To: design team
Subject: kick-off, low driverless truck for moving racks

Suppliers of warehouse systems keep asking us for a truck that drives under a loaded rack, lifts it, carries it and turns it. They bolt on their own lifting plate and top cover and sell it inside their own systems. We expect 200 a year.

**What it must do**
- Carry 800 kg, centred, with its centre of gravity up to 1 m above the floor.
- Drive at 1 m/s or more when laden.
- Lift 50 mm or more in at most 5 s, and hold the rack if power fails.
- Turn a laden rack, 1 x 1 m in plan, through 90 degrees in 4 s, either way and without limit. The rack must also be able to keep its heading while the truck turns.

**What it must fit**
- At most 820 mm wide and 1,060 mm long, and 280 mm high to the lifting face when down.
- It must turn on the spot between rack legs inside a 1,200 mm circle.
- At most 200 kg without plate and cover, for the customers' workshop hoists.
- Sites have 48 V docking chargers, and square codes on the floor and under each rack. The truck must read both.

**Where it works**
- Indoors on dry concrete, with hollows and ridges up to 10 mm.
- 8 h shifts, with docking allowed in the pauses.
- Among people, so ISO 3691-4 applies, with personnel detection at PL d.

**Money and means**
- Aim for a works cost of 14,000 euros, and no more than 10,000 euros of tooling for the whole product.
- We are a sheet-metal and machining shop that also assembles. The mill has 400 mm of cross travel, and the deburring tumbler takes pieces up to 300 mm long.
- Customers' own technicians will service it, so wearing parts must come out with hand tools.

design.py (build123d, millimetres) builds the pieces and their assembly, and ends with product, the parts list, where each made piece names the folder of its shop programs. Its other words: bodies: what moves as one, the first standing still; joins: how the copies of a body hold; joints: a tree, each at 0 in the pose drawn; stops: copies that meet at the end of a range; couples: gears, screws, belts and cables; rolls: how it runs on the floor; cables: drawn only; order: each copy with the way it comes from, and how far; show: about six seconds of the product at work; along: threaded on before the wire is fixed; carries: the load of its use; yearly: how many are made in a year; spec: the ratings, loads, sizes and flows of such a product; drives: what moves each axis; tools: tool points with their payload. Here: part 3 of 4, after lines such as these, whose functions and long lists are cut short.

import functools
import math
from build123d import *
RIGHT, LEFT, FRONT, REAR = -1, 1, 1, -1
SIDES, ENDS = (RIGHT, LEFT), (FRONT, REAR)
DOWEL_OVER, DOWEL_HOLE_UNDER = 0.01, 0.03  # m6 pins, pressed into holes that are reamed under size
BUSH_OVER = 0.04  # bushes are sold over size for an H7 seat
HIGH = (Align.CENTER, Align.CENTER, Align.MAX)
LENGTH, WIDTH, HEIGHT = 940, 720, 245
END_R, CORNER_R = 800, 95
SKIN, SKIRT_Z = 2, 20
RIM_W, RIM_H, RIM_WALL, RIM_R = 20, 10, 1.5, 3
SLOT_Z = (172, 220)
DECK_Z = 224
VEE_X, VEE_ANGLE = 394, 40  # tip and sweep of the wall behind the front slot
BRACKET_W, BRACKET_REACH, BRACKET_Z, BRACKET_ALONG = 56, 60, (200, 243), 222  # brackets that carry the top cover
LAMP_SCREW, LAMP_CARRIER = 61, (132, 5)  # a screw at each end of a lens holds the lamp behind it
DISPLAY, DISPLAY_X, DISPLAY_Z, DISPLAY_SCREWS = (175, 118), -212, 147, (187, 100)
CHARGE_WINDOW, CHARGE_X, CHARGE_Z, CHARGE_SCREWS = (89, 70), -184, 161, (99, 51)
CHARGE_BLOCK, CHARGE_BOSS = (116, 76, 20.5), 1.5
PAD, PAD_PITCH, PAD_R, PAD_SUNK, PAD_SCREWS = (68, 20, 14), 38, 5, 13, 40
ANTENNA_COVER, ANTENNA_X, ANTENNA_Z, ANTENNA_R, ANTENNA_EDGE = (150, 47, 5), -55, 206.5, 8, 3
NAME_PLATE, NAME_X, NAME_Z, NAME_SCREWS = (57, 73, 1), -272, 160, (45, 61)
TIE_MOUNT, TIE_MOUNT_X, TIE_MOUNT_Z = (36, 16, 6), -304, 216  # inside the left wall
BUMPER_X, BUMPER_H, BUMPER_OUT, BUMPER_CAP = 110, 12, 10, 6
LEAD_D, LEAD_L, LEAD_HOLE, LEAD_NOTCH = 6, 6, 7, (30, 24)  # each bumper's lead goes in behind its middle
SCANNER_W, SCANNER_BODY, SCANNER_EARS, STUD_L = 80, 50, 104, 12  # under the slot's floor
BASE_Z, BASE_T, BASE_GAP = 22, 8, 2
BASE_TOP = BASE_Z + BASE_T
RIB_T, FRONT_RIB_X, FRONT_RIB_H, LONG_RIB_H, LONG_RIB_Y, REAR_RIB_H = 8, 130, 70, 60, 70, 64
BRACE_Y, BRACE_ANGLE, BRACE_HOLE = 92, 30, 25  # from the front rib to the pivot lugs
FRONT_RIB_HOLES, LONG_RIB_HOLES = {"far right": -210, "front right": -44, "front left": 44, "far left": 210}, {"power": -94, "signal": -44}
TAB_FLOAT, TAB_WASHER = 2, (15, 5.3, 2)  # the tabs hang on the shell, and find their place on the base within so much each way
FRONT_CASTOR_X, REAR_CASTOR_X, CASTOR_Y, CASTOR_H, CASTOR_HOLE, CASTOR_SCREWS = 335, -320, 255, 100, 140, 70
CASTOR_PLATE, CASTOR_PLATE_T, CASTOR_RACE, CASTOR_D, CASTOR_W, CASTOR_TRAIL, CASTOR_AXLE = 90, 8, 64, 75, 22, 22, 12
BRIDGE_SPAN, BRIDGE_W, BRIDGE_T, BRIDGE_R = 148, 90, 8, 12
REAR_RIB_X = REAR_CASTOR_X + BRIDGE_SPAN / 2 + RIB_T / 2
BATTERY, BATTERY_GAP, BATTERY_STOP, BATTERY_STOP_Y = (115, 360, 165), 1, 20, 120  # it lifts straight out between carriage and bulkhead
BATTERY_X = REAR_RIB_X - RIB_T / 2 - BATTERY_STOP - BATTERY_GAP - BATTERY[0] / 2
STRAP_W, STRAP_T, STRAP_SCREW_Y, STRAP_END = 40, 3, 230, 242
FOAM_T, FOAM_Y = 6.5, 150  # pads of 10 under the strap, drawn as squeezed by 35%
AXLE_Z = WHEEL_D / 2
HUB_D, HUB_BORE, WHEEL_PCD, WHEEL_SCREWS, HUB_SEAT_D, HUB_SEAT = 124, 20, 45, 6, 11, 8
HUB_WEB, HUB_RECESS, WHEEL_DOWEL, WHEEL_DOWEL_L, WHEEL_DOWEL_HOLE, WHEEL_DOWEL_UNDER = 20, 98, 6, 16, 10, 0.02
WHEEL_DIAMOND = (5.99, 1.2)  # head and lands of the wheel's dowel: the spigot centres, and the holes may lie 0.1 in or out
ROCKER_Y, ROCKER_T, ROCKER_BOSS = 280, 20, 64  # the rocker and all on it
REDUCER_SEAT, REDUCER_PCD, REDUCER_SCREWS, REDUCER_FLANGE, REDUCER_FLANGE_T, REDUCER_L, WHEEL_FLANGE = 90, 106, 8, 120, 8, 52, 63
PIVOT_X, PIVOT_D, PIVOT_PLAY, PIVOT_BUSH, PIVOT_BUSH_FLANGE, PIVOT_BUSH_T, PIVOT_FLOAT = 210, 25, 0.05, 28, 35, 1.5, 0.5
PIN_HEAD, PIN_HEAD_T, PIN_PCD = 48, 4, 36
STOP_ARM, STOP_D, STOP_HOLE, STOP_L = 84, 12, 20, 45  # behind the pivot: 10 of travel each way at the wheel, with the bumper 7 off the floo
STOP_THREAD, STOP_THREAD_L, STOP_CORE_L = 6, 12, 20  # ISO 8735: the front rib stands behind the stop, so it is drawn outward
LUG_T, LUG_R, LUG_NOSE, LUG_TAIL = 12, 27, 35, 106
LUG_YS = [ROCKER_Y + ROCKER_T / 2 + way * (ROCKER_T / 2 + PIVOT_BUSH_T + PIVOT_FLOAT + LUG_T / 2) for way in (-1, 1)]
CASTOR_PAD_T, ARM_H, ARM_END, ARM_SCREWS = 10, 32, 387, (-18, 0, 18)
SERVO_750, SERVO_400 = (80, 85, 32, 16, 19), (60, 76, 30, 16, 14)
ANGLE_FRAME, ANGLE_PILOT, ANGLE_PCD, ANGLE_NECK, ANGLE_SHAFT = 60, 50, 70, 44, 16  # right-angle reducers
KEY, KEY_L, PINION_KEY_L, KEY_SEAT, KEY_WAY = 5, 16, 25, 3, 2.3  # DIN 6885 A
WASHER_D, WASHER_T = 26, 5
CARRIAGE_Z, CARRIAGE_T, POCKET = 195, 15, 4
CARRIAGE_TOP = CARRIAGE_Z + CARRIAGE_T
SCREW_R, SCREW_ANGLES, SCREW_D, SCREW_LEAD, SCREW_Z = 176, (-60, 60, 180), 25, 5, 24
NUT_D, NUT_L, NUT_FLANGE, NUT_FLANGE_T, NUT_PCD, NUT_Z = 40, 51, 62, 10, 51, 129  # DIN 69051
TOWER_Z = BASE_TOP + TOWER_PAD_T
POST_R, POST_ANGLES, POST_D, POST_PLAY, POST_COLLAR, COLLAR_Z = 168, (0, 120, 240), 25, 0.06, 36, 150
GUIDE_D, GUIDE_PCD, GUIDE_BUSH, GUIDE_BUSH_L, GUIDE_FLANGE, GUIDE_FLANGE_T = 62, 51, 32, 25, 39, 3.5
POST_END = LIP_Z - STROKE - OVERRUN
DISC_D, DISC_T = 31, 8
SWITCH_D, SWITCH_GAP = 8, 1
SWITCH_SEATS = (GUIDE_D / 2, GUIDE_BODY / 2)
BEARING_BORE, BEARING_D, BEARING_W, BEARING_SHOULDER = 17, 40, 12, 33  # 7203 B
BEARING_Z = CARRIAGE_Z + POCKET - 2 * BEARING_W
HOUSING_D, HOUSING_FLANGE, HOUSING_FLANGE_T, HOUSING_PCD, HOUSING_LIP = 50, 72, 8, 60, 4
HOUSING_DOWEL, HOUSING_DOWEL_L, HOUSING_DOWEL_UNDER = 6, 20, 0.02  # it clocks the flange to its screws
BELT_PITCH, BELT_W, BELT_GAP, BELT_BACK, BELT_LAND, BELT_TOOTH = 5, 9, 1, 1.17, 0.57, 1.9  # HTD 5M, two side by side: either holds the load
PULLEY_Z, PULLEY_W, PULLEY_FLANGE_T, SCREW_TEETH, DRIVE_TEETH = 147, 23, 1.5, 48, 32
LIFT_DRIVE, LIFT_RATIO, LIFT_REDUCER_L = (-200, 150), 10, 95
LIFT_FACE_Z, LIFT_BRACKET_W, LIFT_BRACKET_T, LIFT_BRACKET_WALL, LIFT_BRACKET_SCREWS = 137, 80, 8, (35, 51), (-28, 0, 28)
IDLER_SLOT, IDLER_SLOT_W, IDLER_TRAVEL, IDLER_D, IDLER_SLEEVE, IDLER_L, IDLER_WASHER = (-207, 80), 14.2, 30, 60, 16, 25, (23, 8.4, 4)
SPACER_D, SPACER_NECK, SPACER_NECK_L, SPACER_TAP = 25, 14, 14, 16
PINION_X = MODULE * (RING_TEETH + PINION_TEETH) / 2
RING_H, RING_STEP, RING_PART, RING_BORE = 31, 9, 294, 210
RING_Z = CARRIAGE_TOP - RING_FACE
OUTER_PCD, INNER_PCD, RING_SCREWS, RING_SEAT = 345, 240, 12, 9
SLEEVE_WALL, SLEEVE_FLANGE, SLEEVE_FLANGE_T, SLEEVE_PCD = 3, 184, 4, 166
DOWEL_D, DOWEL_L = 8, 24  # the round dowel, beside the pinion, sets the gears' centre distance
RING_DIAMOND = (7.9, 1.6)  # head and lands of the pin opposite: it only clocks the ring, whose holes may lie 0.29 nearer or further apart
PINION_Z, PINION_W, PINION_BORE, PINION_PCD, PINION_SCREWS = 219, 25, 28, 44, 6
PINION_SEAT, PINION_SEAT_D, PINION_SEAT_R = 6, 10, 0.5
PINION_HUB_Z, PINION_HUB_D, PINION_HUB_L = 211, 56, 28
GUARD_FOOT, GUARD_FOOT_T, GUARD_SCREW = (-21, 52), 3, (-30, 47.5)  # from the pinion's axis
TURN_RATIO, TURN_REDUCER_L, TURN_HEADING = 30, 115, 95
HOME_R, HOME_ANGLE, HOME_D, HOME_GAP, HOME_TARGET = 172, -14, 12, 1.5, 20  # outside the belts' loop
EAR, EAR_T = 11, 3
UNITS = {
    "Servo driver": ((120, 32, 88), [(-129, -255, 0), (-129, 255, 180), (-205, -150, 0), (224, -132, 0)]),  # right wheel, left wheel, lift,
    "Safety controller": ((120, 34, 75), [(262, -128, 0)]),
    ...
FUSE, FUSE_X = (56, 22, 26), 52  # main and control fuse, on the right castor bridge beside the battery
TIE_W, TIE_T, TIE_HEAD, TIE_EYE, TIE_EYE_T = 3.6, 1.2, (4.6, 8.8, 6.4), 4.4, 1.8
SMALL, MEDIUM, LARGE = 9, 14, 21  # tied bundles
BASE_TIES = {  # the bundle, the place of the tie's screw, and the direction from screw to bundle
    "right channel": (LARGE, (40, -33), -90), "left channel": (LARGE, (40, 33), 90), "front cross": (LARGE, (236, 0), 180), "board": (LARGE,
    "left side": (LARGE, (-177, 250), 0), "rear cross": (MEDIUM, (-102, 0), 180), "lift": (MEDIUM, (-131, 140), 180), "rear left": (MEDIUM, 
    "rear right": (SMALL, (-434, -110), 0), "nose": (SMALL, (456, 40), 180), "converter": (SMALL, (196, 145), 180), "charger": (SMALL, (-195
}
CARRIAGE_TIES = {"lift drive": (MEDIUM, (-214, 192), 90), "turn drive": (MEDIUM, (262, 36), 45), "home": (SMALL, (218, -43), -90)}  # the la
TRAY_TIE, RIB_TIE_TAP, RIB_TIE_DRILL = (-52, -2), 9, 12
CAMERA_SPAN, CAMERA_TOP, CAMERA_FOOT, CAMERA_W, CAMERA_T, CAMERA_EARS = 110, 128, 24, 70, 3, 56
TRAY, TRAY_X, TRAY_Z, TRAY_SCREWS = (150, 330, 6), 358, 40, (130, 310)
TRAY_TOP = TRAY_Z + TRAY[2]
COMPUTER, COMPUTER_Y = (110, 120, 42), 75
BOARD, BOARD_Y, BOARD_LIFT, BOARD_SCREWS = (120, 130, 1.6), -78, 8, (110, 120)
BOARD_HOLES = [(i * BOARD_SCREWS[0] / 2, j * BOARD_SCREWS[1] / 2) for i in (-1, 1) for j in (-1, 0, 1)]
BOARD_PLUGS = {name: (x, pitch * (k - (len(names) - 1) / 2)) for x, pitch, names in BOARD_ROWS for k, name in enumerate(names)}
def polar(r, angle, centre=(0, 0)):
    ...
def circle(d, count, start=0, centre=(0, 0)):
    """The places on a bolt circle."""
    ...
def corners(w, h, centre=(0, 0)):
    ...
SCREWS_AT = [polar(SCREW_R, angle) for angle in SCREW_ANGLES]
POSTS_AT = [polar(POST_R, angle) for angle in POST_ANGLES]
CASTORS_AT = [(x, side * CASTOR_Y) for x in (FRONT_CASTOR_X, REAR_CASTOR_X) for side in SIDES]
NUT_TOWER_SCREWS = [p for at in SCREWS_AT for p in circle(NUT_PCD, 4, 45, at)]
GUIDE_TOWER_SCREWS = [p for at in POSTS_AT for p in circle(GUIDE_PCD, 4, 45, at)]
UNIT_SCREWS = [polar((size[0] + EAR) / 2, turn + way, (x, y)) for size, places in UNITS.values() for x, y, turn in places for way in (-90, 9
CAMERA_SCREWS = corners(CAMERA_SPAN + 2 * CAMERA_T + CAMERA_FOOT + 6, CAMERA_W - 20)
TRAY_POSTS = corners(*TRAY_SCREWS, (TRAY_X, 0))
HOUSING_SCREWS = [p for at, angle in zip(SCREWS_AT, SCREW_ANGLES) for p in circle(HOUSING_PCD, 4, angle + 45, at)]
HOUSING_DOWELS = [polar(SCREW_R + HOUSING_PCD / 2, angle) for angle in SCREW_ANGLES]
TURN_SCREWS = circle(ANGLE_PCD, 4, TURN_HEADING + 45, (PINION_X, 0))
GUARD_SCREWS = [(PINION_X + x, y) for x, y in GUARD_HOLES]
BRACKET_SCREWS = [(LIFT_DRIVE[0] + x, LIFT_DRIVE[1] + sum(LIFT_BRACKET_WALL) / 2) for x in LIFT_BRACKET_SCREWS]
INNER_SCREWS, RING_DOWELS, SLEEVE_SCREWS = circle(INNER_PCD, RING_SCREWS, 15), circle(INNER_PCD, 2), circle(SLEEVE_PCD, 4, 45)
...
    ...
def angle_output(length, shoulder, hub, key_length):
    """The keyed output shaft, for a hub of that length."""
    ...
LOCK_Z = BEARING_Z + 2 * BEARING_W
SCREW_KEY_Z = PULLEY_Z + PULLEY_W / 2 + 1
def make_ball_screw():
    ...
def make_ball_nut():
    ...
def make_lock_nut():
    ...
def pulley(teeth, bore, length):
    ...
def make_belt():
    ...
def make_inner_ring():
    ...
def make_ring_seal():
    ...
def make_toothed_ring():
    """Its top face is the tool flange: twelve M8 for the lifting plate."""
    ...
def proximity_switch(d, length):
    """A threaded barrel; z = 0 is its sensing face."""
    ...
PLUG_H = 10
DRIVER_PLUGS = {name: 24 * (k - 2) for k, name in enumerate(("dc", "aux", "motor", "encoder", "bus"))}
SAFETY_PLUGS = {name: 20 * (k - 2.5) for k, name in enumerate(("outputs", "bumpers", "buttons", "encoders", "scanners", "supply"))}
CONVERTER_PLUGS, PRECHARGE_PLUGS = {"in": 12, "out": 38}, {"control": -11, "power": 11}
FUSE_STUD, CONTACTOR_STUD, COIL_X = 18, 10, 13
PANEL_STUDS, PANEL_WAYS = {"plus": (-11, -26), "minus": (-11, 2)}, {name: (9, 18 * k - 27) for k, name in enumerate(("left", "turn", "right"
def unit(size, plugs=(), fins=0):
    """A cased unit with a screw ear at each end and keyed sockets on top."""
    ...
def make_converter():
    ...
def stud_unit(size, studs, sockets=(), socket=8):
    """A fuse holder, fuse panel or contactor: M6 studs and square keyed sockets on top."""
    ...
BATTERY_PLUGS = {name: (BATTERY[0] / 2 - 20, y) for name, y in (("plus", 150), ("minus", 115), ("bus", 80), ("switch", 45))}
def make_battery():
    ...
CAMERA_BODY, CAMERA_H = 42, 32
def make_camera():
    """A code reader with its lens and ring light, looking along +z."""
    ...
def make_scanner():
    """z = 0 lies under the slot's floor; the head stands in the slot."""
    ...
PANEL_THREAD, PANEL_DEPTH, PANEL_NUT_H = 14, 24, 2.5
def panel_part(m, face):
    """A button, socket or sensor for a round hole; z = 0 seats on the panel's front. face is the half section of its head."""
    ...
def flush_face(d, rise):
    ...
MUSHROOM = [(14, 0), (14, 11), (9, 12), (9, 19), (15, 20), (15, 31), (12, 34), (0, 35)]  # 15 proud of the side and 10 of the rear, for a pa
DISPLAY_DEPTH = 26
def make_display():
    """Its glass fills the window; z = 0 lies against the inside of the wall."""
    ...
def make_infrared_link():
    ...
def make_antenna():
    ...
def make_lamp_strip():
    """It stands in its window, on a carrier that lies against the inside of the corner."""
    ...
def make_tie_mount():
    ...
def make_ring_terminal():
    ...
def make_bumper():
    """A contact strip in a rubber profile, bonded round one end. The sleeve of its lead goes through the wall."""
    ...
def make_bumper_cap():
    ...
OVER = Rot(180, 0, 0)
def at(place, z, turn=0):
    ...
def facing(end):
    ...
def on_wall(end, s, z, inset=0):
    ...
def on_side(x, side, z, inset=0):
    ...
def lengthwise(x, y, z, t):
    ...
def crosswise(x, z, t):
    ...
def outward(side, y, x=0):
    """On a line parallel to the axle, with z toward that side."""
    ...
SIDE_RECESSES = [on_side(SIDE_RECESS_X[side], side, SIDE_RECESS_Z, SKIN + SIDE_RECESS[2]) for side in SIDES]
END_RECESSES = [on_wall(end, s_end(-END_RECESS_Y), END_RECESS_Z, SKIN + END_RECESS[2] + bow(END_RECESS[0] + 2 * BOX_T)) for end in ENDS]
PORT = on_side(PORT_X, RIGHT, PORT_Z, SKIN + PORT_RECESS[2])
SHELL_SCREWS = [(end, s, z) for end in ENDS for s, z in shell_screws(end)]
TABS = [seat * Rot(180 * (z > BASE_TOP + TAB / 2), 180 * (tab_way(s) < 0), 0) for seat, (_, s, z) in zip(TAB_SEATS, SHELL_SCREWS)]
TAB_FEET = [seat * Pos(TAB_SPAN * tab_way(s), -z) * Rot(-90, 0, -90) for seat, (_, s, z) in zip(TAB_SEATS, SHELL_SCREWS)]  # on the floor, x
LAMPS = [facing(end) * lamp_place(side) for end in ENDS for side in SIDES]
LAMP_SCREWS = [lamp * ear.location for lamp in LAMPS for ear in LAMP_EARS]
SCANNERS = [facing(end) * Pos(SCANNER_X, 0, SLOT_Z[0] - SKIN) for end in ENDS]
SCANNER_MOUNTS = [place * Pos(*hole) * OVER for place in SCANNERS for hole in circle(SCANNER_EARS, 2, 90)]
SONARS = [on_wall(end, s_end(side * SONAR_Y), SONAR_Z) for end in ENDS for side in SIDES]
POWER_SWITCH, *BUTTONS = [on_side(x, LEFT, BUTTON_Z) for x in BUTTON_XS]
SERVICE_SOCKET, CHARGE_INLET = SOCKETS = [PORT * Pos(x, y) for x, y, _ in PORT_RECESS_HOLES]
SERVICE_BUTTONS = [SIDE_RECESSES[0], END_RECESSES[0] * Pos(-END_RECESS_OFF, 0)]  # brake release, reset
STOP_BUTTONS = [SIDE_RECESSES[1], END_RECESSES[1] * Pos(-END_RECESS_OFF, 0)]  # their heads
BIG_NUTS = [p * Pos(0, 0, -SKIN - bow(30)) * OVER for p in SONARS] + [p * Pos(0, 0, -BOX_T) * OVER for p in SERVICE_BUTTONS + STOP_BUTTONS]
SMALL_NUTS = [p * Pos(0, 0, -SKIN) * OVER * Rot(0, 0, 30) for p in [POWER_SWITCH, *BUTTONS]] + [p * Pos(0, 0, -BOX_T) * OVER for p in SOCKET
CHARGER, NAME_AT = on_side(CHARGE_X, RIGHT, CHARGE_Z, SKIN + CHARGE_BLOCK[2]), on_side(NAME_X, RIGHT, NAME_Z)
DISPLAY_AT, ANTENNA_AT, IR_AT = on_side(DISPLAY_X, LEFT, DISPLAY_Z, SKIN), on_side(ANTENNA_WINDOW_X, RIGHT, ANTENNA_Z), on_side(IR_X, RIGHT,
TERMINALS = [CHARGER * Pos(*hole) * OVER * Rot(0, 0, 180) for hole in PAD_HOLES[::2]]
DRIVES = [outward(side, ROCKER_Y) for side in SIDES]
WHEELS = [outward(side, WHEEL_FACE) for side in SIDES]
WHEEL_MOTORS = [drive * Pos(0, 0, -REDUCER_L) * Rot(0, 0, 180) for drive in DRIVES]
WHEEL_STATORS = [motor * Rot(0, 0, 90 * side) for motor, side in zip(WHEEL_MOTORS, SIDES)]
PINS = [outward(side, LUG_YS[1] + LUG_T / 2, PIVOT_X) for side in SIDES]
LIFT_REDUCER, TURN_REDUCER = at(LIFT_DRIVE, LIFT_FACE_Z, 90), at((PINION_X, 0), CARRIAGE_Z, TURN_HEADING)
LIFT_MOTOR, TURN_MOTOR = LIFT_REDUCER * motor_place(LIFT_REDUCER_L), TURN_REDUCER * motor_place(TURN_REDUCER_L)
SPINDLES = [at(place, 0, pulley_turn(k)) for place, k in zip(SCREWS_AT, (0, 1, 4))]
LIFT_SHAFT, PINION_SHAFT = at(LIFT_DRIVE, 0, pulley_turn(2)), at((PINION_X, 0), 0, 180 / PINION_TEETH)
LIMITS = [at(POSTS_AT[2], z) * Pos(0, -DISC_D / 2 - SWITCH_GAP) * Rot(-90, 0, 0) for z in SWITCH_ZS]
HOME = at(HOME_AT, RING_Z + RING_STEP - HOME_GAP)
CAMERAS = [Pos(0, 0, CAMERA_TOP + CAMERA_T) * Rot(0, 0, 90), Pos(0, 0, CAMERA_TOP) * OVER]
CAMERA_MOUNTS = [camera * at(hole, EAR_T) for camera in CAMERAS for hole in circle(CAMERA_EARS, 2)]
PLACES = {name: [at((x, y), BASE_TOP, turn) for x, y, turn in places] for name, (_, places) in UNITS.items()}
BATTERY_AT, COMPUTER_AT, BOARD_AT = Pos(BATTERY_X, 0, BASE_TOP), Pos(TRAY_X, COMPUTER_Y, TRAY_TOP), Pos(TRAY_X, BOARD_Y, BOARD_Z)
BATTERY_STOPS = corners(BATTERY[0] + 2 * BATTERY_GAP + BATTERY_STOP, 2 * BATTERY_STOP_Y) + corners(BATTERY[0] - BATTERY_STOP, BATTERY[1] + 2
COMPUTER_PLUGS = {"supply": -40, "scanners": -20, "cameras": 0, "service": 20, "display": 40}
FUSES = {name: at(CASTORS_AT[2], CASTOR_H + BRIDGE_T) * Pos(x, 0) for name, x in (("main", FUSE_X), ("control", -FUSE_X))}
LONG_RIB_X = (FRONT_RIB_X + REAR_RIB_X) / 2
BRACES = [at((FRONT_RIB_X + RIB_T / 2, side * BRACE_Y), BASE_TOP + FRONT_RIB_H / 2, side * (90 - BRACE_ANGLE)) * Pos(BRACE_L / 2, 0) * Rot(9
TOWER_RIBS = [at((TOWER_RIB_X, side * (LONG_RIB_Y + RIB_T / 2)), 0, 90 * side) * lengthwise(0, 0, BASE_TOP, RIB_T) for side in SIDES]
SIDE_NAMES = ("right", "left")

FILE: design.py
GROMMETS = {
    **{name: crosswise(FRONT_RIB_X, BASE_TOP, 0) * Pos(y, FRONT_RIB_H / 2) for name, y in FRONT_RIB_HOLES.items()},
    **{f"{name} brace": brace * Pos(BRACE_HOLE, 0) * Rot(90 * side, 0, 0) for name, side, brace in zip(SIDE_NAMES, SIDES, BRACES)},
    **{f"{side_name} {name}": lengthwise(LONG_RIB_X, side * LONG_RIB_Y, BASE_TOP, 0) * Pos(x, LONG_RIB_H / 2) for side, side_name in zip(SIDES, SIDE_NAMES) for name, x in LONG_RIB_HOLES.items()},
}
TIES = {name: (bundle, at(place, BASE_TOP, angle)) for name, (bundle, place, angle) in BASE_TIES.items()}
TIES |= {name: (MEDIUM, at(CASTORS_AT[3], CASTOR_H + BRIDGE_T) * at(FUSE_TAPS[k], 0, angle)) for name, k, angle in (("bridge", 1, 90), ("lift loop", 2, 0))}
TIES |= {"rear rib": (MEDIUM, Pos(REAR_RIB_X, 0, BASE_TOP + REAR_RIB_H)), "turn loop": (MEDIUM, Pos(TRAY_X, 0) * at(TRAY_TIE, TRAY_TOP, 180))}
TIES |= {name: (bundle, at(place, CARRIAGE_Z, angle) * OVER if name == "home" else at(place, CARRIAGE_TOP, angle)) for name, (bundle, place, angle) in CARRIAGE_TIES.items()}
TIES_AT = {size: {name: place for name, (bundle, place) in TIES.items() if bundle == size} for size in (SMALL, MEDIUM, LARGE)}
LIMIT_L, HOME_L = 30, 40


def copies(piece, places):
    return [place * piece for place in places]


if __name__ == "__main__":
    assembly = Compound(children=[
        Pos(0, 0, BASE_Z) * make_base_plate(),  # Base plate-1
        crosswise(FRONT_RIB_X, BASE_TOP, RIB_T) * make_front_rib(),  # Front rib-1
        crosswise(REAR_RIB_X, BASE_TOP, RIB_T) * make_rear_rib(),  # Rear rib-1
        *copies(make_long_rib(), [lengthwise(LONG_RIB_X, side * LONG_RIB_Y, BASE_TOP, RIB_T) for side in SIDES]),  # Long rib
        *copies(make_tower_rib(), TOWER_RIBS),  # Tower rib
        *copies(make_pivot_brace(), BRACES),  # Pivot brace
        *copies(make_tower_pad(), [at(place, BASE_TOP) for place in SCREWS_AT + POSTS_AT]),  # Tower pad
        *copies(make_battery_stop(), [lengthwise(BATTERY_X + x, y, BASE_TOP, RIB_T) for x, y in BATTERY_STOPS]),  # Battery stop
        *copies(make_pivot_lug(), [lengthwise(PIVOT_X, side * y, AXLE_Z, LUG_T) for side in SIDES for y in LUG_YS]),  # Pivot lug
        *copies(make_castor_bridge(), [at(place, CASTOR_H) for place in CASTORS_AT[2:]]),  # Castor bridge
        *copies(make_shell_tab(), TABS),  # Shell tab
        make_front_wall(),  # Front wall-1
        facing(REAR) * make_rear_wall(),  # Rear wall-1
        make_front_band(),  # Front band-1
        facing(REAR) * make_rear_band(),  # Rear band-1
        *copies(make_rim(), [facing(end) * Pos(0, 0, HEIGHT - RIM_H / 2) for end in ENDS]),  # Rim
        Pos(0, 0, SLOT_Z[0] - SKIN) * make_front_floor(),  # Front floor-1
        Pos(0, 0, SLOT_Z[0]) * make_slot_wall(),  # Slot wall-1
        Pos(0, 0, DECK_Z) * make_deck(),  # Deck-1
        facing(REAR) * Pos(0, 0, SLOT_Z[0] - SKIN) * make_rear_floor(),  # Rear floor-1
        facing(REAR) * Pos(0, 0, DECK_Z) * make_rear_deck(),  # Rear deck-1
        *copies(make_cover_bracket(), [at(polar(BRACKET_ALONG, side * (90 + VEE_ANGLE), (VEE_X, 0)), 0, 180 + side * VEE_ANGLE) for side in SIDES]),  # Cover bracket
        *copies(make_side_recess(), SIDE_RECESSES),  # Side recess
        *copies(make_end_recess(), END_RECESSES),  # End recess
        PORT * make_port_recess(),  # Port recess-1
        *copies(screw("ISO7380 M4x10"), [on_wall(*place) for place in SHELL_SCREWS]),  # Shell screw
        *copies(tube(*TAB_WASHER[:2], 0, TAB_WASHER[2]), [foot * Pos(0, 0, BASE_Z) * OVER for foot in TAB_FEET]),  # Tab washer
        *copies(screw("ISO7380 M5x20"), [foot * Pos(0, 0, BASE_Z - TAB_WASHER[2]) * OVER for foot in TAB_FEET]),  # Tab screw
        *copies(make_lamp_lens(), LAMPS),  # Lamp lens
        *copies(make_lamp_strip(), LAMPS),  # Lamp strip
        *copies(screw("ISO7380 M3x6"), LAMP_SCREWS),  # Lamp screw
        on_side(TIE_MOUNT_X, LEFT, TIE_MOUNT_Z, SKIN) * OVER * make_tie_mount(),  # Tie mount-1
        on_side(ANTENNA_X, RIGHT, ANTENNA_Z) * make_antenna_cover(),  # Antenna cover-1
        ANTENNA_AT * make_antenna(),  # Antenna-1
        NAME_AT * make_name_plate(),  # Name plate-1
        *copies(screw("ISO7380 M3x8"), [NAME_AT * at(hole, NAME_PLATE[2]) for hole in corners(*NAME_SCREWS)]),  # Name plate screw
        *copies(nut(3, 5.5, 2.4, 4), [NAME_AT * at(hole, -SKIN) * OVER for hole in corners(*NAME_SCREWS)]),  # Name plate nut
        CHARGER * make_charge_block(),  # Charge block-1
        *copies(make_charge_pad(), [CHARGER * at(place, CHARGE_BLOCK[2] + CHARGE_BOSS - PAD_SUNK) for place in PADS_AT]),  # Charge pad
        *copies(make_ring_terminal(), TERMINALS),  # Ring terminal
        *copies(make_contact_sleeve(), [CHARGER * Pos(*hole) for hole in PAD_HOLES]),  # Contact sleeve
        *copies(tube(10, 5.3, 0, 1), [CHARGER * at(hole, -1) for hole in PAD_HOLES[1::2]]),  # Charge pad washer
        *copies(screw("ISO4762 M5x16"), [CHARGER * at(hole, -1) * OVER for hole in PAD_HOLES]),  # Charge pad screw
        *copies(screw("ISO7380 M4x10"), [on_side(x, RIGHT, z) for x, z in corners(*CHARGE_SCREWS, (CHARGE_X, CHARGE_Z))]),  # Charge block screw
        IR_AT * make_infrared_link(),  # Infrared link-1
        DISPLAY_AT * make_display(),  # Display-1
        *copies(screw("ISO7380 M3x8"), [DISPLAY_AT * at(hole, SKIN) for hole in corners(*DISPLAY_SCREWS)]),  # Display screw
        *copies(make_scanner(), SCANNERS),  # Laser scanner
        *copies(turned([(0, 0), (2, 0), (2, STUD_L - 0.5), (1.5, STUD_L), (0, STUD_L)]), [place * Pos(0, 0, -SKIN) for place in SCANNER_MOUNTS]),  # Scanner stud
        *copies(nut(4, 7, 3.2, 5), [place * Pos(0, 0, EAR_T) for place in SCANNER_MOUNTS]),  # Scanner nut
        *copies(panel_part(22, flush_face(25, -0.5)), SONARS),  # Ultrasonic sensor
        *copies(panel_part(22, flush_face(25, 0.5)), SERVICE_BUTTONS),  # Service button
        *copies(panel_part(22, MUSHROOM), STOP_BUTTONS),  # Stop button
        POWER_SWITCH * panel_part(19, flush_face(22, 0.5)),  # Power switch-1
        *copies(panel_part(19, flush_face(22, 0.5)), BUTTONS),  # Panel button
        SERVICE_SOCKET * panel_part(19, flush_face(22, -1.5)),  # Service socket-1
        CHARGE_INLET * panel_part(19, flush_face(22, -1.5)),  # Charge inlet-1
        *copies(nut(22, 26, PANEL_NUT_H), BIG_NUTS),  # Large panel nut
        *copies(nut(19, 22, PANEL_NUT_H), SMALL_NUTS),  # Small panel nut
        *copies(make_bumper(), [facing(end) * Pos(0, 0, SKIRT_Z) for end in ENDS]),  # Bumper
        *copies(make_bumper_cap(), [on_side(end * (BUMPER_X - BUMPER_CAP / 2), side, SKIRT_Z + BUMPER_H / 2) for end in ENDS for side in SIDES]),  # Bumper cap
        *copies(make_rocker(), [lengthwise(0, side * (ROCKER_Y + ROCKER_T / 2), AXLE_Z, ROCKER_T) for side in SIDES]),  # Rocker
        *copies(bush(PIVOT_D, PIVOT_BUSH + BUSH_OVER, ROCKER_T / 2 + PIVOT_BUSH_T, PIVOT_BUSH_FLANGE, PIVOT_BUSH_T), [place for side in SIDES for place in (outward(side, ROCKER_Y, PIVOT_X) * OVER, outward(side, ROCKER_Y + ROCKER_T, PIVOT_X))]),  # Pivot bush
        *copies(make_pivot_pin(), PINS),  # Pivot pin
        *copies(screw("ISO4762 M5x12"), [place * at(hole, PIN_HEAD_T) for place in PINS for hole in PIN_SCREWS]),  # Pivot screw
        *copies(pull_pin(STOP_D + DOWEL_OVER, STOP_L, STOP_THREAD, STOP_THREAD_L, STOP_CORE_L), [outward(side, ROCKER_Y + (ROCKER_T - STOP_L) / 2, PIVOT_X - STOP_ARM) for side in SIDES]),  # Rocker stop
        *copies(make_wheel_reducer(), DRIVES),  # Wheel reducer
        *copies(make_wheel_output(), DRIVES),  # Wheel reducer output
        *copies(servo_stator(SERVO_750, WHEEL_SOCKET), WHEEL_STATORS),  # Wheel motor
        *copies(servo_rotor(SERVO_750, REDUCER_L + CARRIER_Z - 0.5), WHEEL_MOTORS),  # Wheel rotor
        *copies(servo_brake(SERVO_750), WHEEL_MOTORS),  # Wheel brake
        *copies(servo_encoder(SERVO_750), WHEEL_MOTORS),  # Wheel encoder
        *copies(screw("ISO4762 M6x25"), [drive * at(hole, -REDUCER_FLANGE_T) * OVER for drive in DRIVES for hole in REDUCER_HOLES]),  # Reducer screw
        *copies(make_wheel_hub(), WHEELS),  # Wheel hub
        *copies(make_tyre(), WHEELS),  # Tyre
        *copies(diamond_pin(WHEEL_DOWEL + DOWEL_OVER, WHEEL_DOWEL_L, *WHEEL_DIAMOND), [wheel * at(WHEEL_DOWEL_AT, WHEEL_DOWEL_L / 2 - HUB_WEB) * OVER for wheel in WHEELS]),  # Wheel dowel
        *copies(screw("ISO4762 M6x25"), [wheel * at(hole, -HUB_SEAT) for wheel in WHEELS for hole in WHEEL_HOLES]),  # Wheel screw
        *copies(make_castor_pad(), [at(place, CASTOR_H, 90 - 90 * side) for place, side in zip(CASTORS_AT, SIDES)]),  # Castor pad
        *copies(make_castor_plate(), [at(place, CASTOR_H) for place in CASTORS_AT]),  # Castor plate
        *copies(make_castor_fork(), [at(place, CASTOR_H) for place in CASTORS_AT]),  # Castor fork
        *copies(make_castor_wheels(), [at(place, CASTOR_H) * Pos(CASTOR_AXLE_AT) * Rot(90, 0, 0) for place in CASTORS_AT]),  # Castor wheels
        *copies(screw("ISO4762 M8x40"), [Pos(x, side * (ROCKER_Y + ROCKER_T / 2), AXLE_Z + ARM_Z + ARM_H) for side in SIDES for x in ARM_SCREW_XS]),  # Rocker arm screw
        *copies(screw("ISO4762 M8x16"), [at(place, CASTOR_H - CASTOR_PLATE_T) * Pos(*hole) * OVER for place in CASTORS_AT for hole in CASTOR_HOLES]),  # Castor screw
        *copies(make_nut_tower(), [at(place, TOWER_Z) for place in SCREWS_AT]),  # Nut tower
        *copies(make_guide_tower(), [at(place, TOWER_Z) for place in POSTS_AT]),  # Guide tower
        *copies(screw("ISO7380 M6x25"), [at(place, BASE_Z) * OVER for place in NUT_TOWER_SCREWS + GUIDE_TOWER_SCREWS]),  # Tower screw
        *copies(bush(POST_D, GUIDE_BUSH + BUSH_OVER, GUIDE_BUSH_L, GUIDE_FLANGE, GUIDE_FLANGE_T), [at(place, TOWER_Z + GUIDE_H) for place in POSTS_AT]),  # Guide bush
        *copies(proximity_switch(SWITCH_D, LIMIT_L), LIMITS),  # Limit switch
        *copies(nut(SWITCH_D, 13, 4), [place * Pos(0, 0, DISC_D / 2 + SWITCH_GAP - seat) * OVER for place, seat in zip(LIMITS, SWITCH_SEATS)]),  # Limit switch nut
        *copies(make_ball_nut(), [at(place, NUT_Z) for place in SCREWS_AT]),  # Ball nut
        *copies(screw("ISO7380 M6x20"), [at(place, NUT_Z + NUT_FLANGE_T) for place in NUT_TOWER_SCREWS]),  # Ball nut screw
        *copies(make_ball_screw(), SPINDLES),  # Ball screw
        *copies(key(KEY_L), [*[s * key_place(BEARING_BORE, SCREW_KEY_Z) for s in SPINDLES], LIFT_SHAFT * key_place(ANGLE_SHAFT, PULLEY_Z + PULLEY_W / 2)]),  # Key
        *copies(pulley(SCREW_TEETH, BEARING_BORE, BEARING_Z - PULLEY_Z), [s * Pos(0, 0, PULLEY_Z) for s in SPINDLES]),  # Screw pulley
        *copies(tube(27, BEARING_BORE, 0, BEARING_W), [at(place, BEARING_Z + k * BEARING_W) for place in SCREWS_AT for k in range(2)]),  # Bearing inner ring
        *copies(tube(BEARING_D, 27.1, 0, BEARING_W), [at(place, BEARING_Z + k * BEARING_W) for place in SCREWS_AT for k in range(2)]),  # Bearing outer ring
        *copies(make_lock_nut(), [s * Pos(0, 0, LOCK_Z) for s in SPINDLES]),  # Lock nut
        *copies(make_bearing_housing(), [at(place, HOUSING_Z, angle) for place, angle in zip(SCREWS_AT, SCREW_ANGLES)]),  # Bearing housing
        *copies(pin(HOUSING_DOWEL + DOWEL_OVER, HOUSING_DOWEL_L), [at(place, HOUSING_Z - HOUSING_FLANGE_T) for place in HOUSING_DOWELS]),  # Housing dowel
        *copies(screw("ISO10642 M6x25"), [at(place, CARRIAGE_TOP) for place in HOUSING_SCREWS]),  # Housing screw
        Pos(0, 0, CARRIAGE_Z) * make_carriage(),  # Carriage-1
        *copies(make_guide_post(), [at(place, POST_END) for place in POSTS_AT]),  # Guide post
        *copies(screw("ISO10642 M8x25"), [at(place, CARRIAGE_TOP) for place in POSTS_AT]),  # Post screw
        *copies(make_stop_disc(), [at(place, POST_END) * OVER for place in POSTS_AT]),  # Stop disc
        *copies(screw("ISO10642 M8x20"), [at(place, POST_END - DISC_T) * OVER for place in POSTS_AT]),  # Stop disc screw
        at(LIFT_DRIVE, LIFT_FACE_Z) * make_lift_bracket(),  # Lift bracket-1
        *copies(screw("ISO4762 M6x25"), [at(place, CARRIAGE_TOP) for place in BRACKET_SCREWS]),  # Lift bracket screw
        LIFT_REDUCER * angle_reducer(LIFT_REDUCER_L),  # Lift reducer-1
        LIFT_SHAFT * Pos(0, 0, LIFT_FACE_Z) * angle_output(LIFT_REDUCER_L, PULLEY_Z - LIFT_FACE_Z, PULLEY_W, KEY_L),  # Lift reducer output-1
        LIFT_MOTOR * servo_stator(SERVO_400, ANGLE_SOCKET),  # Lift motor-1
        LIFT_MOTOR * servo_rotor(SERVO_400, ANGLE_NECK - 10.5),  # Lift rotor-1
        LIFT_MOTOR * servo_brake(SERVO_400),  # Lift brake-1
        LIFT_MOTOR * servo_encoder(SERVO_400),  # Lift encoder-1
        *copies(screw("ISO10642 M5x16"), [at(place, LIFT_FACE_Z + LIFT_BRACKET_T) for place in circle(ANGLE_PCD, 4, 45, LIFT_DRIVE)]),  # Lift reducer screw
        LIFT_SHAFT * Pos(0, 0, PULLEY_Z) * pulley(DRIVE_TEETH, ANGLE_SHAFT, PULLEY_W),  # Drive pulley-1
        *copies(make_shaft_washer(), [at(LIFT_DRIVE, PULLEY_Z + PULLEY_W), at((PINION_X, 0), PINION_HUB_Z + PINION_HUB_L)]),  # Shaft washer
        *copies(screw("ISO10642 M5x16"), [at(LIFT_DRIVE, PULLEY_Z + PULLEY_W + WASHER_T), at((PINION_X, 0), PINION_HUB_Z + PINION_HUB_L + WASHER_T)]),  # Shaft screw
        *copies(make_belt(), [Pos(0, 0, PULLEY_Z + (PULLEY_W - BELT_W + way * (BELT_W + BELT_GAP)) / 2) for way in (-1, 1)]),  # Belt

        at(IDLER_AT, IDLER_Z) * tube(IDLER_SLEEVE, 8.1, 0, IDLER_L),  # Idler sleeve-1
        at(IDLER_AT, IDLER_Z) * tube(IDLER_D, IDLER_SLEEVE + 0.1, 1, IDLER_L - 1),  # Idler roller-1
        at(IDLER_AT, IDLER_Z + IDLER_L) * make_idler_spacer(),  # Idler spacer-1
        at(IDLER_AT, IDLER_Z) * OVER * screw("ISO4762 M8x35"),  # Idler screw-1
        at(IDLER_AT, CARRIAGE_TOP) * tube(*IDLER_WASHER[:2], 0, IDLER_WASHER[2]),  # Idler washer-1
        at(IDLER_AT, CARRIAGE_TOP + IDLER_WASHER[2]) * screw("ISO4762 M8x16"),  # Idler clamp screw-1
        at(IDLER_AT, CARRIAGE_Z + CARRIAGE_T / 2) * Rot(0, -90, 0) * Pos(0, 0, SPACER_NECK / 2 + 50) * screw("ISO4026 M8x50"),  # Jack screw-1
        TURN_REDUCER * angle_reducer(TURN_REDUCER_L),  # Turn reducer-1
        PINION_SHAFT * Pos(0, 0, CARRIAGE_Z) * angle_output(TURN_REDUCER_L, PINION_HUB_Z - CARRIAGE_Z, PINION_HUB_L, PINION_KEY_L),  # Turn reducer output-1
        TURN_MOTOR * servo_stator(SERVO_400, ANGLE_SOCKET),  # Turn motor-1
        TURN_MOTOR * servo_rotor(SERVO_400, ANGLE_NECK - 10.5),  # Turn rotor-1
        TURN_MOTOR * servo_brake(SERVO_400),  # Turn brake-1
        TURN_MOTOR * servo_encoder(SERVO_400),  # Turn encoder-1
        *copies(screw("ISO10642 M5x25"), [at(place, CARRIAGE_TOP) for place in TURN_SCREWS]),  # Turn reducer screw
        PINION_SHAFT * key_place(ANGLE_SHAFT, PINION_HUB_Z + PINION_HUB_L / 2) * key(PINION_KEY_L),  # Pinion key-1
        PINION_SHAFT * Pos(0, 0, PINION_HUB_Z) * make_pinion_hub(),  # Pinion hub-1
        PINION_SHAFT * Pos(0, 0, PINION_Z) * make_pinion(),  # Pinion-1
        *copies(screw("ISO4762 M5x25"), [PINION_SHAFT * at(hole, PINION_Z + PINION_W - PINION_SEAT) for hole in PINION_HOLES]),  # Pinion screw
        at((PINION_X, 0), CARRIAGE_TOP) * make_pinion_guard(),  # Pinion guard-1
        *copies(screw("ISO4762 M4x8"), [at(place, CARRIAGE_TOP + GUARD_FOOT_T) for place in GUARD_SCREWS]),  # Guard screw
        Pos(0, 0, RING_Z) * make_inner_ring(),  # Slewing inner ring-1
        Pos(0, 0, RING_Z) * make_toothed_ring(),  # Slewing toothed ring-1
        Pos(0, 0, RING_Z) * make_ring_seal(),  # Slewing ring seal-1
        at(RING_DOWELS[0], RING_Z - DOWEL_L / 2) * pin(DOWEL_D + DOWEL_OVER, DOWEL_L),  # Ring dowel-1
        at(RING_DOWELS[1], RING_Z - DOWEL_L / 2) * diamond_pin(DOWEL_D + DOWEL_OVER, DOWEL_L, *RING_DIAMOND),  # Ring diamond pin-1
        *copies(screw("ISO4762 M8x35"), [at(place, RING_Z + RING_H - RING_SEAT) for place in INNER_SCREWS]),  # Ring screw
        Pos(0, 0, RING_Z) * make_centre_sleeve(),  # Centre sleeve-1
        *copies(screw("ISO4762 M4x12"), [at(place, RING_Z + SLEEVE_FLANGE_T) for place in SLEEVE_SCREWS]),  # Sleeve screw
        Pos(0, 0, RING_Z + RING_H) * make_ring_cover(),  # Ring cover-1
        *copies(screw("ISO7380 M4x10"), [at(place, RING_Z + RING_H + SKIN) for place in COVER_HOLES]),  # Ring cover screw
        HOME * proximity_switch(HOME_D, HOME_L),  # Home switch-1
        at(HOME_AT, CARRIAGE_Z) * OVER * nut(HOME_D, 15, 2.5),  # Home switch nut-1
        Pos(0, 0, CAMERA_TOP) * make_camera_bracket(),  # Camera bracket-1
        *copies(make_camera(), CAMERAS),  # Code camera
        *copies(screw("ISO4762 M3x6"), CAMERA_MOUNTS),  # Camera screw
        *copies(screw("ISO4762 M4x10"), [at(place, BASE_TOP + CAMERA_T) for place in CAMERA_SCREWS]),  # Camera bracket screw
        BATTERY_AT * make_battery(),  # Battery-1
        at((REAR_CASTOR_X, 0), STRAP_Z, 90) * make_battery_strap(),  # Battery strap-1
        *copies(Box(STRAP_W, STRAP_W, FOAM_T, align=HIGH), [Pos(REAR_CASTOR_X, side * FOAM_Y, STRAP_Z) for side in SIDES]),  # Battery pad
        *copies(screw("ISO4762 M6x10"), [Pos(REAR_CASTOR_X, side * STRAP_SCREW_Y, CASTOR_H + BRIDGE_T + STRAP_T) for side in SIDES]),  # Strap screw
        *copies(unit(UNITS["Servo driver"][0], DRIVER_PLUGS.values(), 9), PLACES["Servo driver"]),  # Servo driver
        *copies(unit(UNITS["Safety controller"][0], SAFETY_PLUGS.values()), PLACES["Safety controller"]),  # Safety controller
        *copies(make_converter(), PLACES["Converter"]),  # Converter
        FUSES["main"] * stud_unit(FUSE, circle(2 * FUSE_STUD, 2, 90)),  # Main fuse-1
        FUSES["control"] * stud_unit(FUSE, circle(2 * FUSE_STUD, 2, 90)),  # Control fuse-1
        *copies(screw("ISO4762 M4x10"), [at(CASTORS_AT[2], CASTOR_H + BRIDGE_T + EAR_T) * Pos(*hole) for hole in FUSE_TAPS]),  # Fuse screw
        *copies(stud_unit(UNITS["Fuse panel"][0], PANEL_STUDS.values(), PANEL_WAYS.values(), 14), PLACES["Fuse panel"]),  # Fuse panel
        *copies(stud_unit(UNITS["Contactor"][0], circle(2 * CONTACTOR_STUD, 2, 90), [(COIL_X, 0)]), PLACES["Contactor"]),  # Contactor
        *copies(unit(UNITS["Precharge relay"][0], PRECHARGE_PLUGS.values()), PLACES["Precharge relay"]),  # Precharge relay
        *copies(unit(UNITS["Brake resistor"][0], [0], 4), PLACES["Brake resistor"]),  # Brake resistor
        *copies(unit(UNITS["Sounder"][0], [0]), PLACES["Sounder"]),  # Sounder
        *copies(screw("ISO4762 M4x10"), [at(place, BASE_TOP + EAR_T) for place in UNIT_SCREWS]),  # Unit screw
        *copies(standoff(4, 7, TRAY_Z - BASE_TOP, 8), [at(place, BASE_TOP) for place in TRAY_POSTS]),  # Plate standoff
        Pos(TRAY_X, 0, TRAY_Z) * make_electronics_plate(),  # Electronics plate-1
        *copies(screw("ISO4762 M4x12"), [at(place, TRAY_TOP) for place in TRAY_POSTS]),  # Electronics plate screw
        COMPUTER_AT * unit(COMPUTER, COMPUTER_PLUGS.values(), 8),  # Computer-1
        *copies(screw("ISO4762 M4x10"), [Pos(TRAY_X, 0) * at(place, TRAY_TOP + EAR_T) for place in COMPUTER_SCREWS]),  # Computer screw
        *copies(standoff(3, 5.5, BOARD_LIFT, 6), [Pos(TRAY_X, 0) * at(place, TRAY_TOP) for place in BOARD_POSTS]),  # Board standoff
        BOARD_AT * make_io_board(),  # IO board-1
        *copies(screw("ISO4762 M3x6"), [BOARD_AT * at(place, BOARD[2]) for place in BOARD_HOLES]),  # Board screw
        *copies(make_grommet(), GROMMETS.values()),  # Grommet
        *copies(cable_tie(SMALL), TIES_AT[SMALL].values()),  # Small cable tie
        *copies(cable_tie(MEDIUM), TIES_AT[MEDIUM].values()),  # Medium cable tie
        *copies(cable_tie(LARGE), TIES_AT[LARGE].values()),  # Large cable tie
        *copies(screw("ISO4762 M4x8"), [place * Pos(0, 0, TIE_EYE_T) for _, place in TIES.values()]),  # Tie screw
    ])


# ---------------------------------------------------------------- Harness: plugs and lower runs
# The plugs on motors and drivers are screwed and grip their cables' sheaths; runs on the base plate are tied down and cross the ribs in grommets.
# Each lead to the carriage is tied on the carriage and on the frame, outside the belts' loop, and flexes only between these two ties.
RED, BLUE, BLACK, GREY, ORANGE, WHITE = (f"{colour} plastic" for colour in ("#d8262e", "#2f6fd6", "black", "dark grey", "#d9822b", "white"))
LOOP_DEPTH = PANEL_DEPTH + 14  # the loops from button to button
WAYS = {**GROMMETS, **{name: place * bundle_place(bundle) for name, (bundle, place) in TIES.items()}}


def plug(place, point, toward=(0, 0, 1), body="frame"):
    """Where a cable leaves a unit: the body, the point and the direction."""
    start = (place * Pos(point)).position
    return body, start, (place * Pos(Vector(point) + toward)).position - start


def cable(d, finish, start, end, way, moving=0):
    """From plug to plug through points (x, y, z) and ways (name, across, up). The first 'moving' of them go with the start; the span after them is the slack."""
    held = {k: plug(WAYS[stop[0]], stop[1:]) for k, stop in enumerate(way) if isinstance(stop[0], str)}
    points = [start[1], *[held[k][1] if k in held else Vector(stop) for k, stop in enumerate(way)], end[1]]
    bends = [(b - a).normalized() + (c - b).normalized() for a, b, c in zip(points, points[1:], points[2:])]
    bends = [held[k][2] * held[k][2].dot(bend) if k in held else bend for k, bend in enumerate(bends)]
    bodies = [start[0]] * (moving + 1) + [end[0]] * (len(way) - moving + 1)
    return {"d": d, "finish": finish, "through": [[body, [round(v, 1) for v in point], [round(v, 3) for v in along.normalized()]] for body, point, along in zip(bodies, points, [start[2], *bends, -end[2]])]}


def socket(name, number, y, x=0):
    return plug(PLACES[name][number], (x, y, UNITS[name][0][2] + PLUG_H))


def driver(axis, name, pin=0, row=0):
    return socket("Servo driver", ("right", "left", "lift", "turn").index(axis), DRIVER_PLUGS[name] + 4.5 * pin, 3.5 * row)


def safety(name, pin=0):
    return socket("Safety controller", 0, SAFETY_PLUGS[name] + 4.5 * pin)


def fuse(name, end, lug=0):
    """Several lugs on one stud lie side by side."""
    return plug(FUSES[name], (6 * lug, end * FUSE_STUD, FUSE[2] + PLUG_H))


def fuse_panel(name, lug=0, row=0):
    x, y = {**PANEL_STUDS, **PANEL_WAYS}[name]
    return socket("Fuse panel", 0, y + 5.5 * lug, x + 5 * row)


def contactor(number, end, lug=0):
    return socket("Contactor", number, end * CONTACTOR_STUD, 5 * lug)


def precharge(name, pin):
    return socket("Precharge relay", 0, PRECHARGE_PLUGS[name] + 4.5 * pin)


def coil(number):
    return socket("Contactor", number, 0, COIL_X)


def battery(name):
    return plug(BATTERY_AT, (*BATTERY_PLUGS[name], BATTERY[2] + PLUG_H))


def converter(name, pin=0):
    _, width, height = UNITS["Converter"][0]
    return plug(PLACES["Converter"][0], (width / 2 + PLUG_H, CONVERTER_PLUGS[name] + 4.5 * pin, height / 2), (1, 0, 0))


def computer(name, pin=0):
    return plug(COMPUTER_AT, (0, COMPUTER_PLUGS[name] + 4.5 * pin, COMPUTER[2] + PLUG_H))


def board(name, pin=0):
    return plug(BOARD_AT * Pos(*BOARD_PLUGS[name]), (0, 2.5 * pin, BOARD[2] + 7))


def behind(place, depth=PANEL_DEPTH, pin=0, body="frame"):
    return plug(place, (3 * pin, 0, -depth), (0, 0, -1), body)


def phases(place, servo, at, body):
    return plug(place, (servo[0] / 2 + SERVO_PLUG, 0, -at), (1, 0, 0), body)


def encoder(place, servo, body, pin=0):
    frame, length, brake, cap, _ = servo
    return plug(place, (frame / 2 + SERVO_PLUG - 4, 3 * pin, -length - brake - cap / 2), (1, 0, 0), body)


def scanner(number, pin):
    return behind(SCANNERS[number], SCANNER_BODY + 8, pin)


def camera(number):
    return plug(CAMERAS[number], (0, CAMERA_BODY / 2 + 4, 20), (0, 1, 0))


def lamp(number, pin=0):
    return plug(LAMPS[number], (CORNER_R - SKIN - LAMP_CARRIER[1], 3 * pin, 0), (-1, 0, 0))


def terminal(number):
    return plug(TERMINALS[number], (22, 0, 3), (1, 0, 0))


def bumper(end):
    return behind(on_wall(end, 0, SKIRT_Z + BUMPER_H / 2), LEAD_L)


CABLES = [
    # 48 V
    cable(6, RED, battery("plus"), fuse("main", 1), [(-284, 133, 231), (-271, 20, 209), (-276, -168, 207)]),
    cable(6, BLUE, battery("minus"), fuse_panel("minus"), [(-291, 98, 231), (-298, -16, 211), (-269, -121, 221), (-203, -133, 178)]),
    cable(6, RED, fuse("main", -1), contactor(0, -1), [(-223, -297, 176)]),
    cable(6, RED, contactor(0, 1), fuse_panel("plus"), [(-183, -201, 117)]),
    cable(3, RED, contactor(0, -1, -1), precharge("power", 1), [(-215, -271, 109)]),
    cable(3, RED, precharge("power", -1), contactor(0, 1, 1), [(-205, -256, 106)]),
    cable(7, BLACK, fuse_panel("right"), driver("right", "dc"), []),
    cable(7, BLACK, fuse_panel("left"), driver("left", "dc"), [
        (-166, -137, 101), ("right power", -8, 2), ("rear cross", 2.5, -2), ("left power", 2.5, -8),
        ("lift", 2, -2.5), ("left side", -2, -6.5), (-175, 312, 41), (-185, 324, 139), (-151, 311, 157)]),
    cable(6, BLACK, fuse_panel("lift"), driver("lift", "dc"), [(-184, -171, 158)]),
    cable(6, BLACK, fuse_panel("turn"), driver("turn", "dc"), [(-146, -131, 94), ("right signal", 4, 8), ("right channel", 3.5, 6.5), ("front right", -7, 5.5), (214, -160, 154)]),
    cable(6, BLACK, driver("left", "aux", 1), socket("Brake resistor", 0, 0), [(-96, 249, 159)]),
    # Charging
    cable(6, RED, terminal(0), contactor(1, -1), [(-259, -302, 155)]),
    cable(6, RED, contactor(1, 1), fuse("main", -1, 1), [(-228, -273, 174)]),
    cable(6, BLUE, terminal(1), fuse_panel("minus", -1), [(-253, -311, 137), (-182, -184, 115)]),
    cable(3, RED, behind(CHARGE_INLET, pin=-1), fuse("control", 1, 1), [(-312, -298, 143)]),
    cable(3, BLUE, behind(CHARGE_INLET, pin=1), fuse_panel("minus", row=-1), [(-255, -303, 92), (-216, -316, 125), (-193, -252, 148)]),
    # To the converter and the battery's switch input
    cable(4, RED, fuse("main", -1, -1), fuse("control", -1), []),
    cable(4, RED, fuse("control", 1), converter("in", -1), [
        (-223, -199, 137), ("right signal", -8, -6), ("right channel", -6, -6), ("front right", 5, -8.5), ("front cross", 6, 6), (184, 41, 70)]),
    cable(4, BLUE, fuse_panel("minus", 1), converter("in", 1), [
        (-165, -123, 87), ("right signal", -3, 9.5), ("right channel", -6.5, 5.5), ("front right", 9.5, -0.5), (169, -39, 54), ("front cross", 6.5, -5.5), (165, 57, 33)]),
    cable(3, BLACK, behind(POWER_SWITCH), battery("switch"), [
        (151, 285, 136), ("left brace", 7, 3), ("converter", -2.5, 1.5), (181, 107, 46), ("front left", 9.5, -4), ("left channel", 4.5, 0.5),
        (-120, 52, 88), (-215, 31, 118), (-245, -55, 160), (-266, -72, 204), (-286, -45, 203), (-286, 20, 223)]),
    # Motors with their brakes, and encoders
    cable(8, BLACK, phases(WHEEL_STATORS[0], SERVO_750, WHEEL_SOCKET, "right rocker"), driver("right", "motor"), [(-25, -217, 177)]),
    cable(8, BLACK, phases(WHEEL_STATORS[1], SERVO_750, WHEEL_SOCKET, "left rocker"), driver("left", "motor"), [(-25, 227, 180)]),
    cable(5, WHITE, encoder(WHEEL_MOTORS[0], SERVO_750, "right rocker", -1), driver("right", "encoder"), [(-129, -162, 152)]),
    cable(5, BLACK, encoder(WHEEL_MOTORS[1], SERVO_750, "left rocker", 1), driver("left", "encoder"), [(-112, 136, 88), (-92, 197, 131), (-115, 221, 149)]),
    cable(7, BLACK, phases(LIFT_MOTOR, SERVO_400, ANGLE_SOCKET, "carriage"), driver("lift", "motor"), [
        (-189, 215, 204), ("lift drive", 0, -3), (-272, 297, 158), ("lift loop", 2, -2.5), ("rear rib", -3, -1), (-215, -127, 159)], 2),
    cable(5, BLACK, encoder(LIFT_MOTOR, SERVO_400, "carriage"), driver("lift", "encoder"), [
        ("lift drive", 3, 3), (-300, 278, 154), ("lift loop", 1, 4), ("rear rib", 2, 4), (-206, -111, 148)], 2),
    cable(7, ORANGE, phases(TURN_MOTOR, SERVO_400, ANGLE_SOCKET, "carriage"), driver("turn", "motor"), [
        ("turn drive", -1, -3), (318, 24, 182), (264, 81, 100), ("turn loop", 0.5, 3), (250, -100, 164)], 2),
    cable(5, ORANGE, encoder(TURN_MOTOR, SERVO_400, "carriage"), driver("turn", "encoder"), [
        (225, 146, 169), (254, 96, 159), ("turn drive", 4.5, 0), (323, 46, 143), (262, 84, 90), ("turn loop", 4, -2), (234, -89, 150)], 4),
    # 24 V, and the bus
    cable(6, BLACK, converter("out", 1), board("supply"), [(173, 67, 40), (182, 41, 34), ("computer", 0, -7), (313, 48, 142)]),
    cable(5, BLACK, converter("out", -1), driver("turn", "aux"), [(154, 72, 42), ("front cross", 0, -7.5), (197, -48, 46), (217, -131, 152)]),
    cable(5, BLACK, board("computer"), computer("supply"), [(346, -14, 103), (352, 18, 120)]),
    cable(5, BLACK, board("safety"), safety("supply"), [(293, -62, 141)]),
    cable(4, GREY, board("drives"), driver("turn", "bus", 1, 1), [(249, -67, 148)]),
    cable(4, GREY, safety("outputs", 1), driver("turn", "bus", -1, 1), []),
    cable(6, GREY, driver("turn", "bus", 0, -1), driver("right", "bus", -1), [
        (181, -138, 159), (178, -88, 35), ("front right", 4, -3), ("right channel", -7.5, -1), ("right signal", -8.5, 0), (-124, -187, 155)]),
    cable(6, GREY, driver("right", "bus", 1), driver("lift", "bus", -1, 1), []),
    cable(6, GREY, driver("lift", "bus", 1, 1), driver("left", "bus"), [
        (-147, -108, 162), ("right power", 8.5, -1), ("rear cross", -1, 3.5), ("left power", 8, -3.5), ("lift", -2, 3), (-157, 226, 82), (-146, 275, 162)]),
    cable(4, GREY, driver("lift", "bus", 0, -1), battery("bus"), [(-237, -74, 182), (-273, -56, 205), (-282, 56, 228)]),
    cable(4, BLACK, safety("outputs", -1), precharge("control", -1), [(245, -168, 137), ("front right", -9.5, 1), ("right channel", 8, 1), ("right signal", 9.5, -1.5)]),
    cable(4, BLACK, precharge("control", 1), coil(0), [(-195, -259, 112)]),
    cable(4, BLACK, board("charge"), coil(1), [
        (297, -84, 83), ("board", -2.5, 8), ("front right", 4, 5), ("right channel", -2.5, 3.5), ("right signal", -1.5, 4.5), (-149, -232, 125)]),
    # Stop circuit
    cable(5, BLACK, scanner(0, -1), safety("scanners", 1), [(403, -20, 84), (280, -88, 140)]),
    cable(5, BLACK, scanner(1, -1), safety("scanners", -1), [
        (-426, 109, 57), ("rear left", 1, 4), ("bridge", 0, 4.5), ("display", -3, 3), ("left side", 6, -5.5), (-147, 192, 38), ("left signal", 4.5, -8),
        ("left channel", 5.5, -5.5), ("front left", 6, -7), (196, 43, 57), ("front cross", -5, 6), (246, -31, 72), (259, -72, 142)]),
    cable(4, BLACK, behind(STOP_BUTTONS[0]), safety("buttons", -1), [
        (51, 251, 124), ("far left", 9.5, 1), ("left brace", 1, -8.5), (206, 188, 52), ("converter", 1.5, -2),
        (169, 94, 33), ("front cross", 8.5, -1), (226, -47, 92), (251, -102, 145)]),
    cable(4, BLACK, plug(STOP_BUTTONS[1], (-9, 0, 5 - PANEL_DEPTH), (-1, 0, 0)), safety("buttons"), [
        ("bridge", -4.5, 2), ("display", 4, 2.5), ("left side", -7, -4.5), (-158, 155, 49), ("left signal", -9, -3),
        ("left channel", -8.5, -1), ("front left", -7.5, 6.5), ("front cross", 1.5, 8), (264, -119, 139)]),
    cable(4, BLACK, behind(SERVICE_BUTTONS[1]), safety("buttons", 1), [(278, -128, 135)]),
    cable(3, BLACK, bumper(FRONT), safety("bumpers", 1), [(409, -62, 78)]),
    cable(3, BLACK, bumper(REAR), safety("bumpers", -1), [
        (-435, 20, 34), (-421, 117, 34), ("rear left", 2, -5), ("bridge", -4.5, -3), ("display", 5, -2.5), ("left side", 2, -3.5), (-152, 171, 52),
        ("left signal", 0.5, -6), ("left channel", -6.5, -5), ("front left", -7.5, -7), (216, 32, 62), ("front cross", -4.5, -1), (234, -44, 37), (249, -109, 142)]),
    cable(4, BLACK, encoder(WHEEL_MOTORS[0], SERVO_750, "right rocker", 1), safety("encoders", -1), [
        (-90, -91, 55), ("right signal", 6, -8), ("right channel", 6, -6), ("front right", -8, -6), (221, -136, 137)]),
    cable(4, BLACK, encoder(WHEEL_MOTORS[1], SERVO_750, "left rocker", -1), safety("encoders", 1), [
        ("left signal", -2, 9.5), ("left channel", -6.5, 5.5), ("front left", -3, 5.5), ("front cross", 2, 3), (194, -42, 114)]),
    # Brake release
    cable(3, BLACK, behind(SERVICE_BUTTONS[0]), board("brake release"), [("far right", -5, 9), ("right brace", -10, 2.5), (206, -74, 37), ("board", -3.5, -8), (300, -29, 58)]),
    cable(3, BLACK, board("wheel brakes", -1), driver("right", "aux"), [
        (332, -87, 73), ("board", 8.5, 0), ("front right", -6.5, -1.5), ("right channel", 8.5, -3),
        ("right signal", 9, -5), (-116, -143, 71), ("right side", -1.5, 2.5), (-105, -276, 144)]),
    cable(3, BLACK, board("wheel brakes", 1), driver("left", "aux", -1), [
        (319, -55, 64), ("board", -6.5, 3), ("front cross", -8, -2), ("front left", -3, 10), ("left channel", 4, 8),
        ("left signal", 7.5, 7), ("lift", -5.5, 0), ("left side", 6, 5.5), (-157, 285, 144)]),
    # To the computer
    cable(5, GREY, scanner(0, 1), computer("scanners", -1), [(408, -5, 83), (366, -6, 106), (359, 32, 122)]),
    cable(5, GREY, scanner(1, 1), computer("scanners", 1), [
        ("rear left", -3.5, 1.5), ("bridge", 3.5, -3), ("display", -3, -3.5), (-187, 317, 46), ("left side", 0.5, 7.5), (-154, 221, 57),
        ("left signal", -8.5, 2.5), ("left channel", -4, 1.5), ("front left", -3, -8.5), ("computer", -6, -4), (326, 39, 126)]),
    cable(5, BLACK, camera(0), computer("cameras", 1), [(-63, 30, 113), ("left channel", 6.5, 4), ("front left", 6, 7), ("computer", -1.5, 7.5), (326, 68, 124)]),
    cable(5, BLACK, camera(1), computer("cameras", -1), [("front right", 8.5, 4), ("front cross", -7.5, 2), ("computer", -6, 5), (333, 61, 125)]),
    cable(5, BLACK, behind(DISPLAY_AT * Pos(-DISPLAY[0] / 3, DISPLAY[1] / 4), DISPLAY_DEPTH), computer("display"), [
        ("left side", -6.5, 4), (-114, 130, 56), ("left signal", 9, 1), ("left channel", -1, 7.5), ("front left", -1, -4), ("computer", 6, -5), (320, 100, 124)]),
    cable(3, BLACK, behind(ANTENNA_AT, SKIN + 1), computer("service", -1), [
        (-79, -312, 160), ("right side", 2, 1.5), (-118, -140, 43), ("right signal", -2.5, -10), ("right channel", 3, -8.5),
        ("front right", -2, 7.5), ("front cross", -4, -8), ("computer", -5, 1), (328, 80, 116)]),
    cable(3, GREY, behind(SERVICE_SOCKET, pin=-1), computer("service", 1), [
        (-257, -301, 56), ("charger", 2.5, 1), (-112, -315, 40), ("right side", -2.5, -1), (-117, -134, 47), ("right signal", 0.5, -7),
        ("right channel", -1, -7), ("front right", -5, -4), ("front cross", 3, -4.5), ("computer", 5.5, 7), (324, 88, 114)]),
    # To the board
    cable(4, BLACK, behind(SERVICE_SOCKET, pin=1), board("service"), [
        (-257, -301, 50), (-246, -302, 35), (-221, -324, 34), ("charger", 0, -2), (-115, -319, 36), ("right side", 1, -2), (-118, -152, 36),
        ("right signal", 3, -2.5), ("right channel", 2.5, -2.5), ("front right", 1, 9.5), ("board", 4, 2), (358, -85, 84)]),
    cable(3, WHITE, behind(IR_AT, 12), board("infrared"), [
        (-159, -219, 110), ("right signal", -2, -4), ("right channel", -2.5, -4), ("front right", -3, -1.5), ("board", 7.5, 4.5), (307, -104, 78)]),
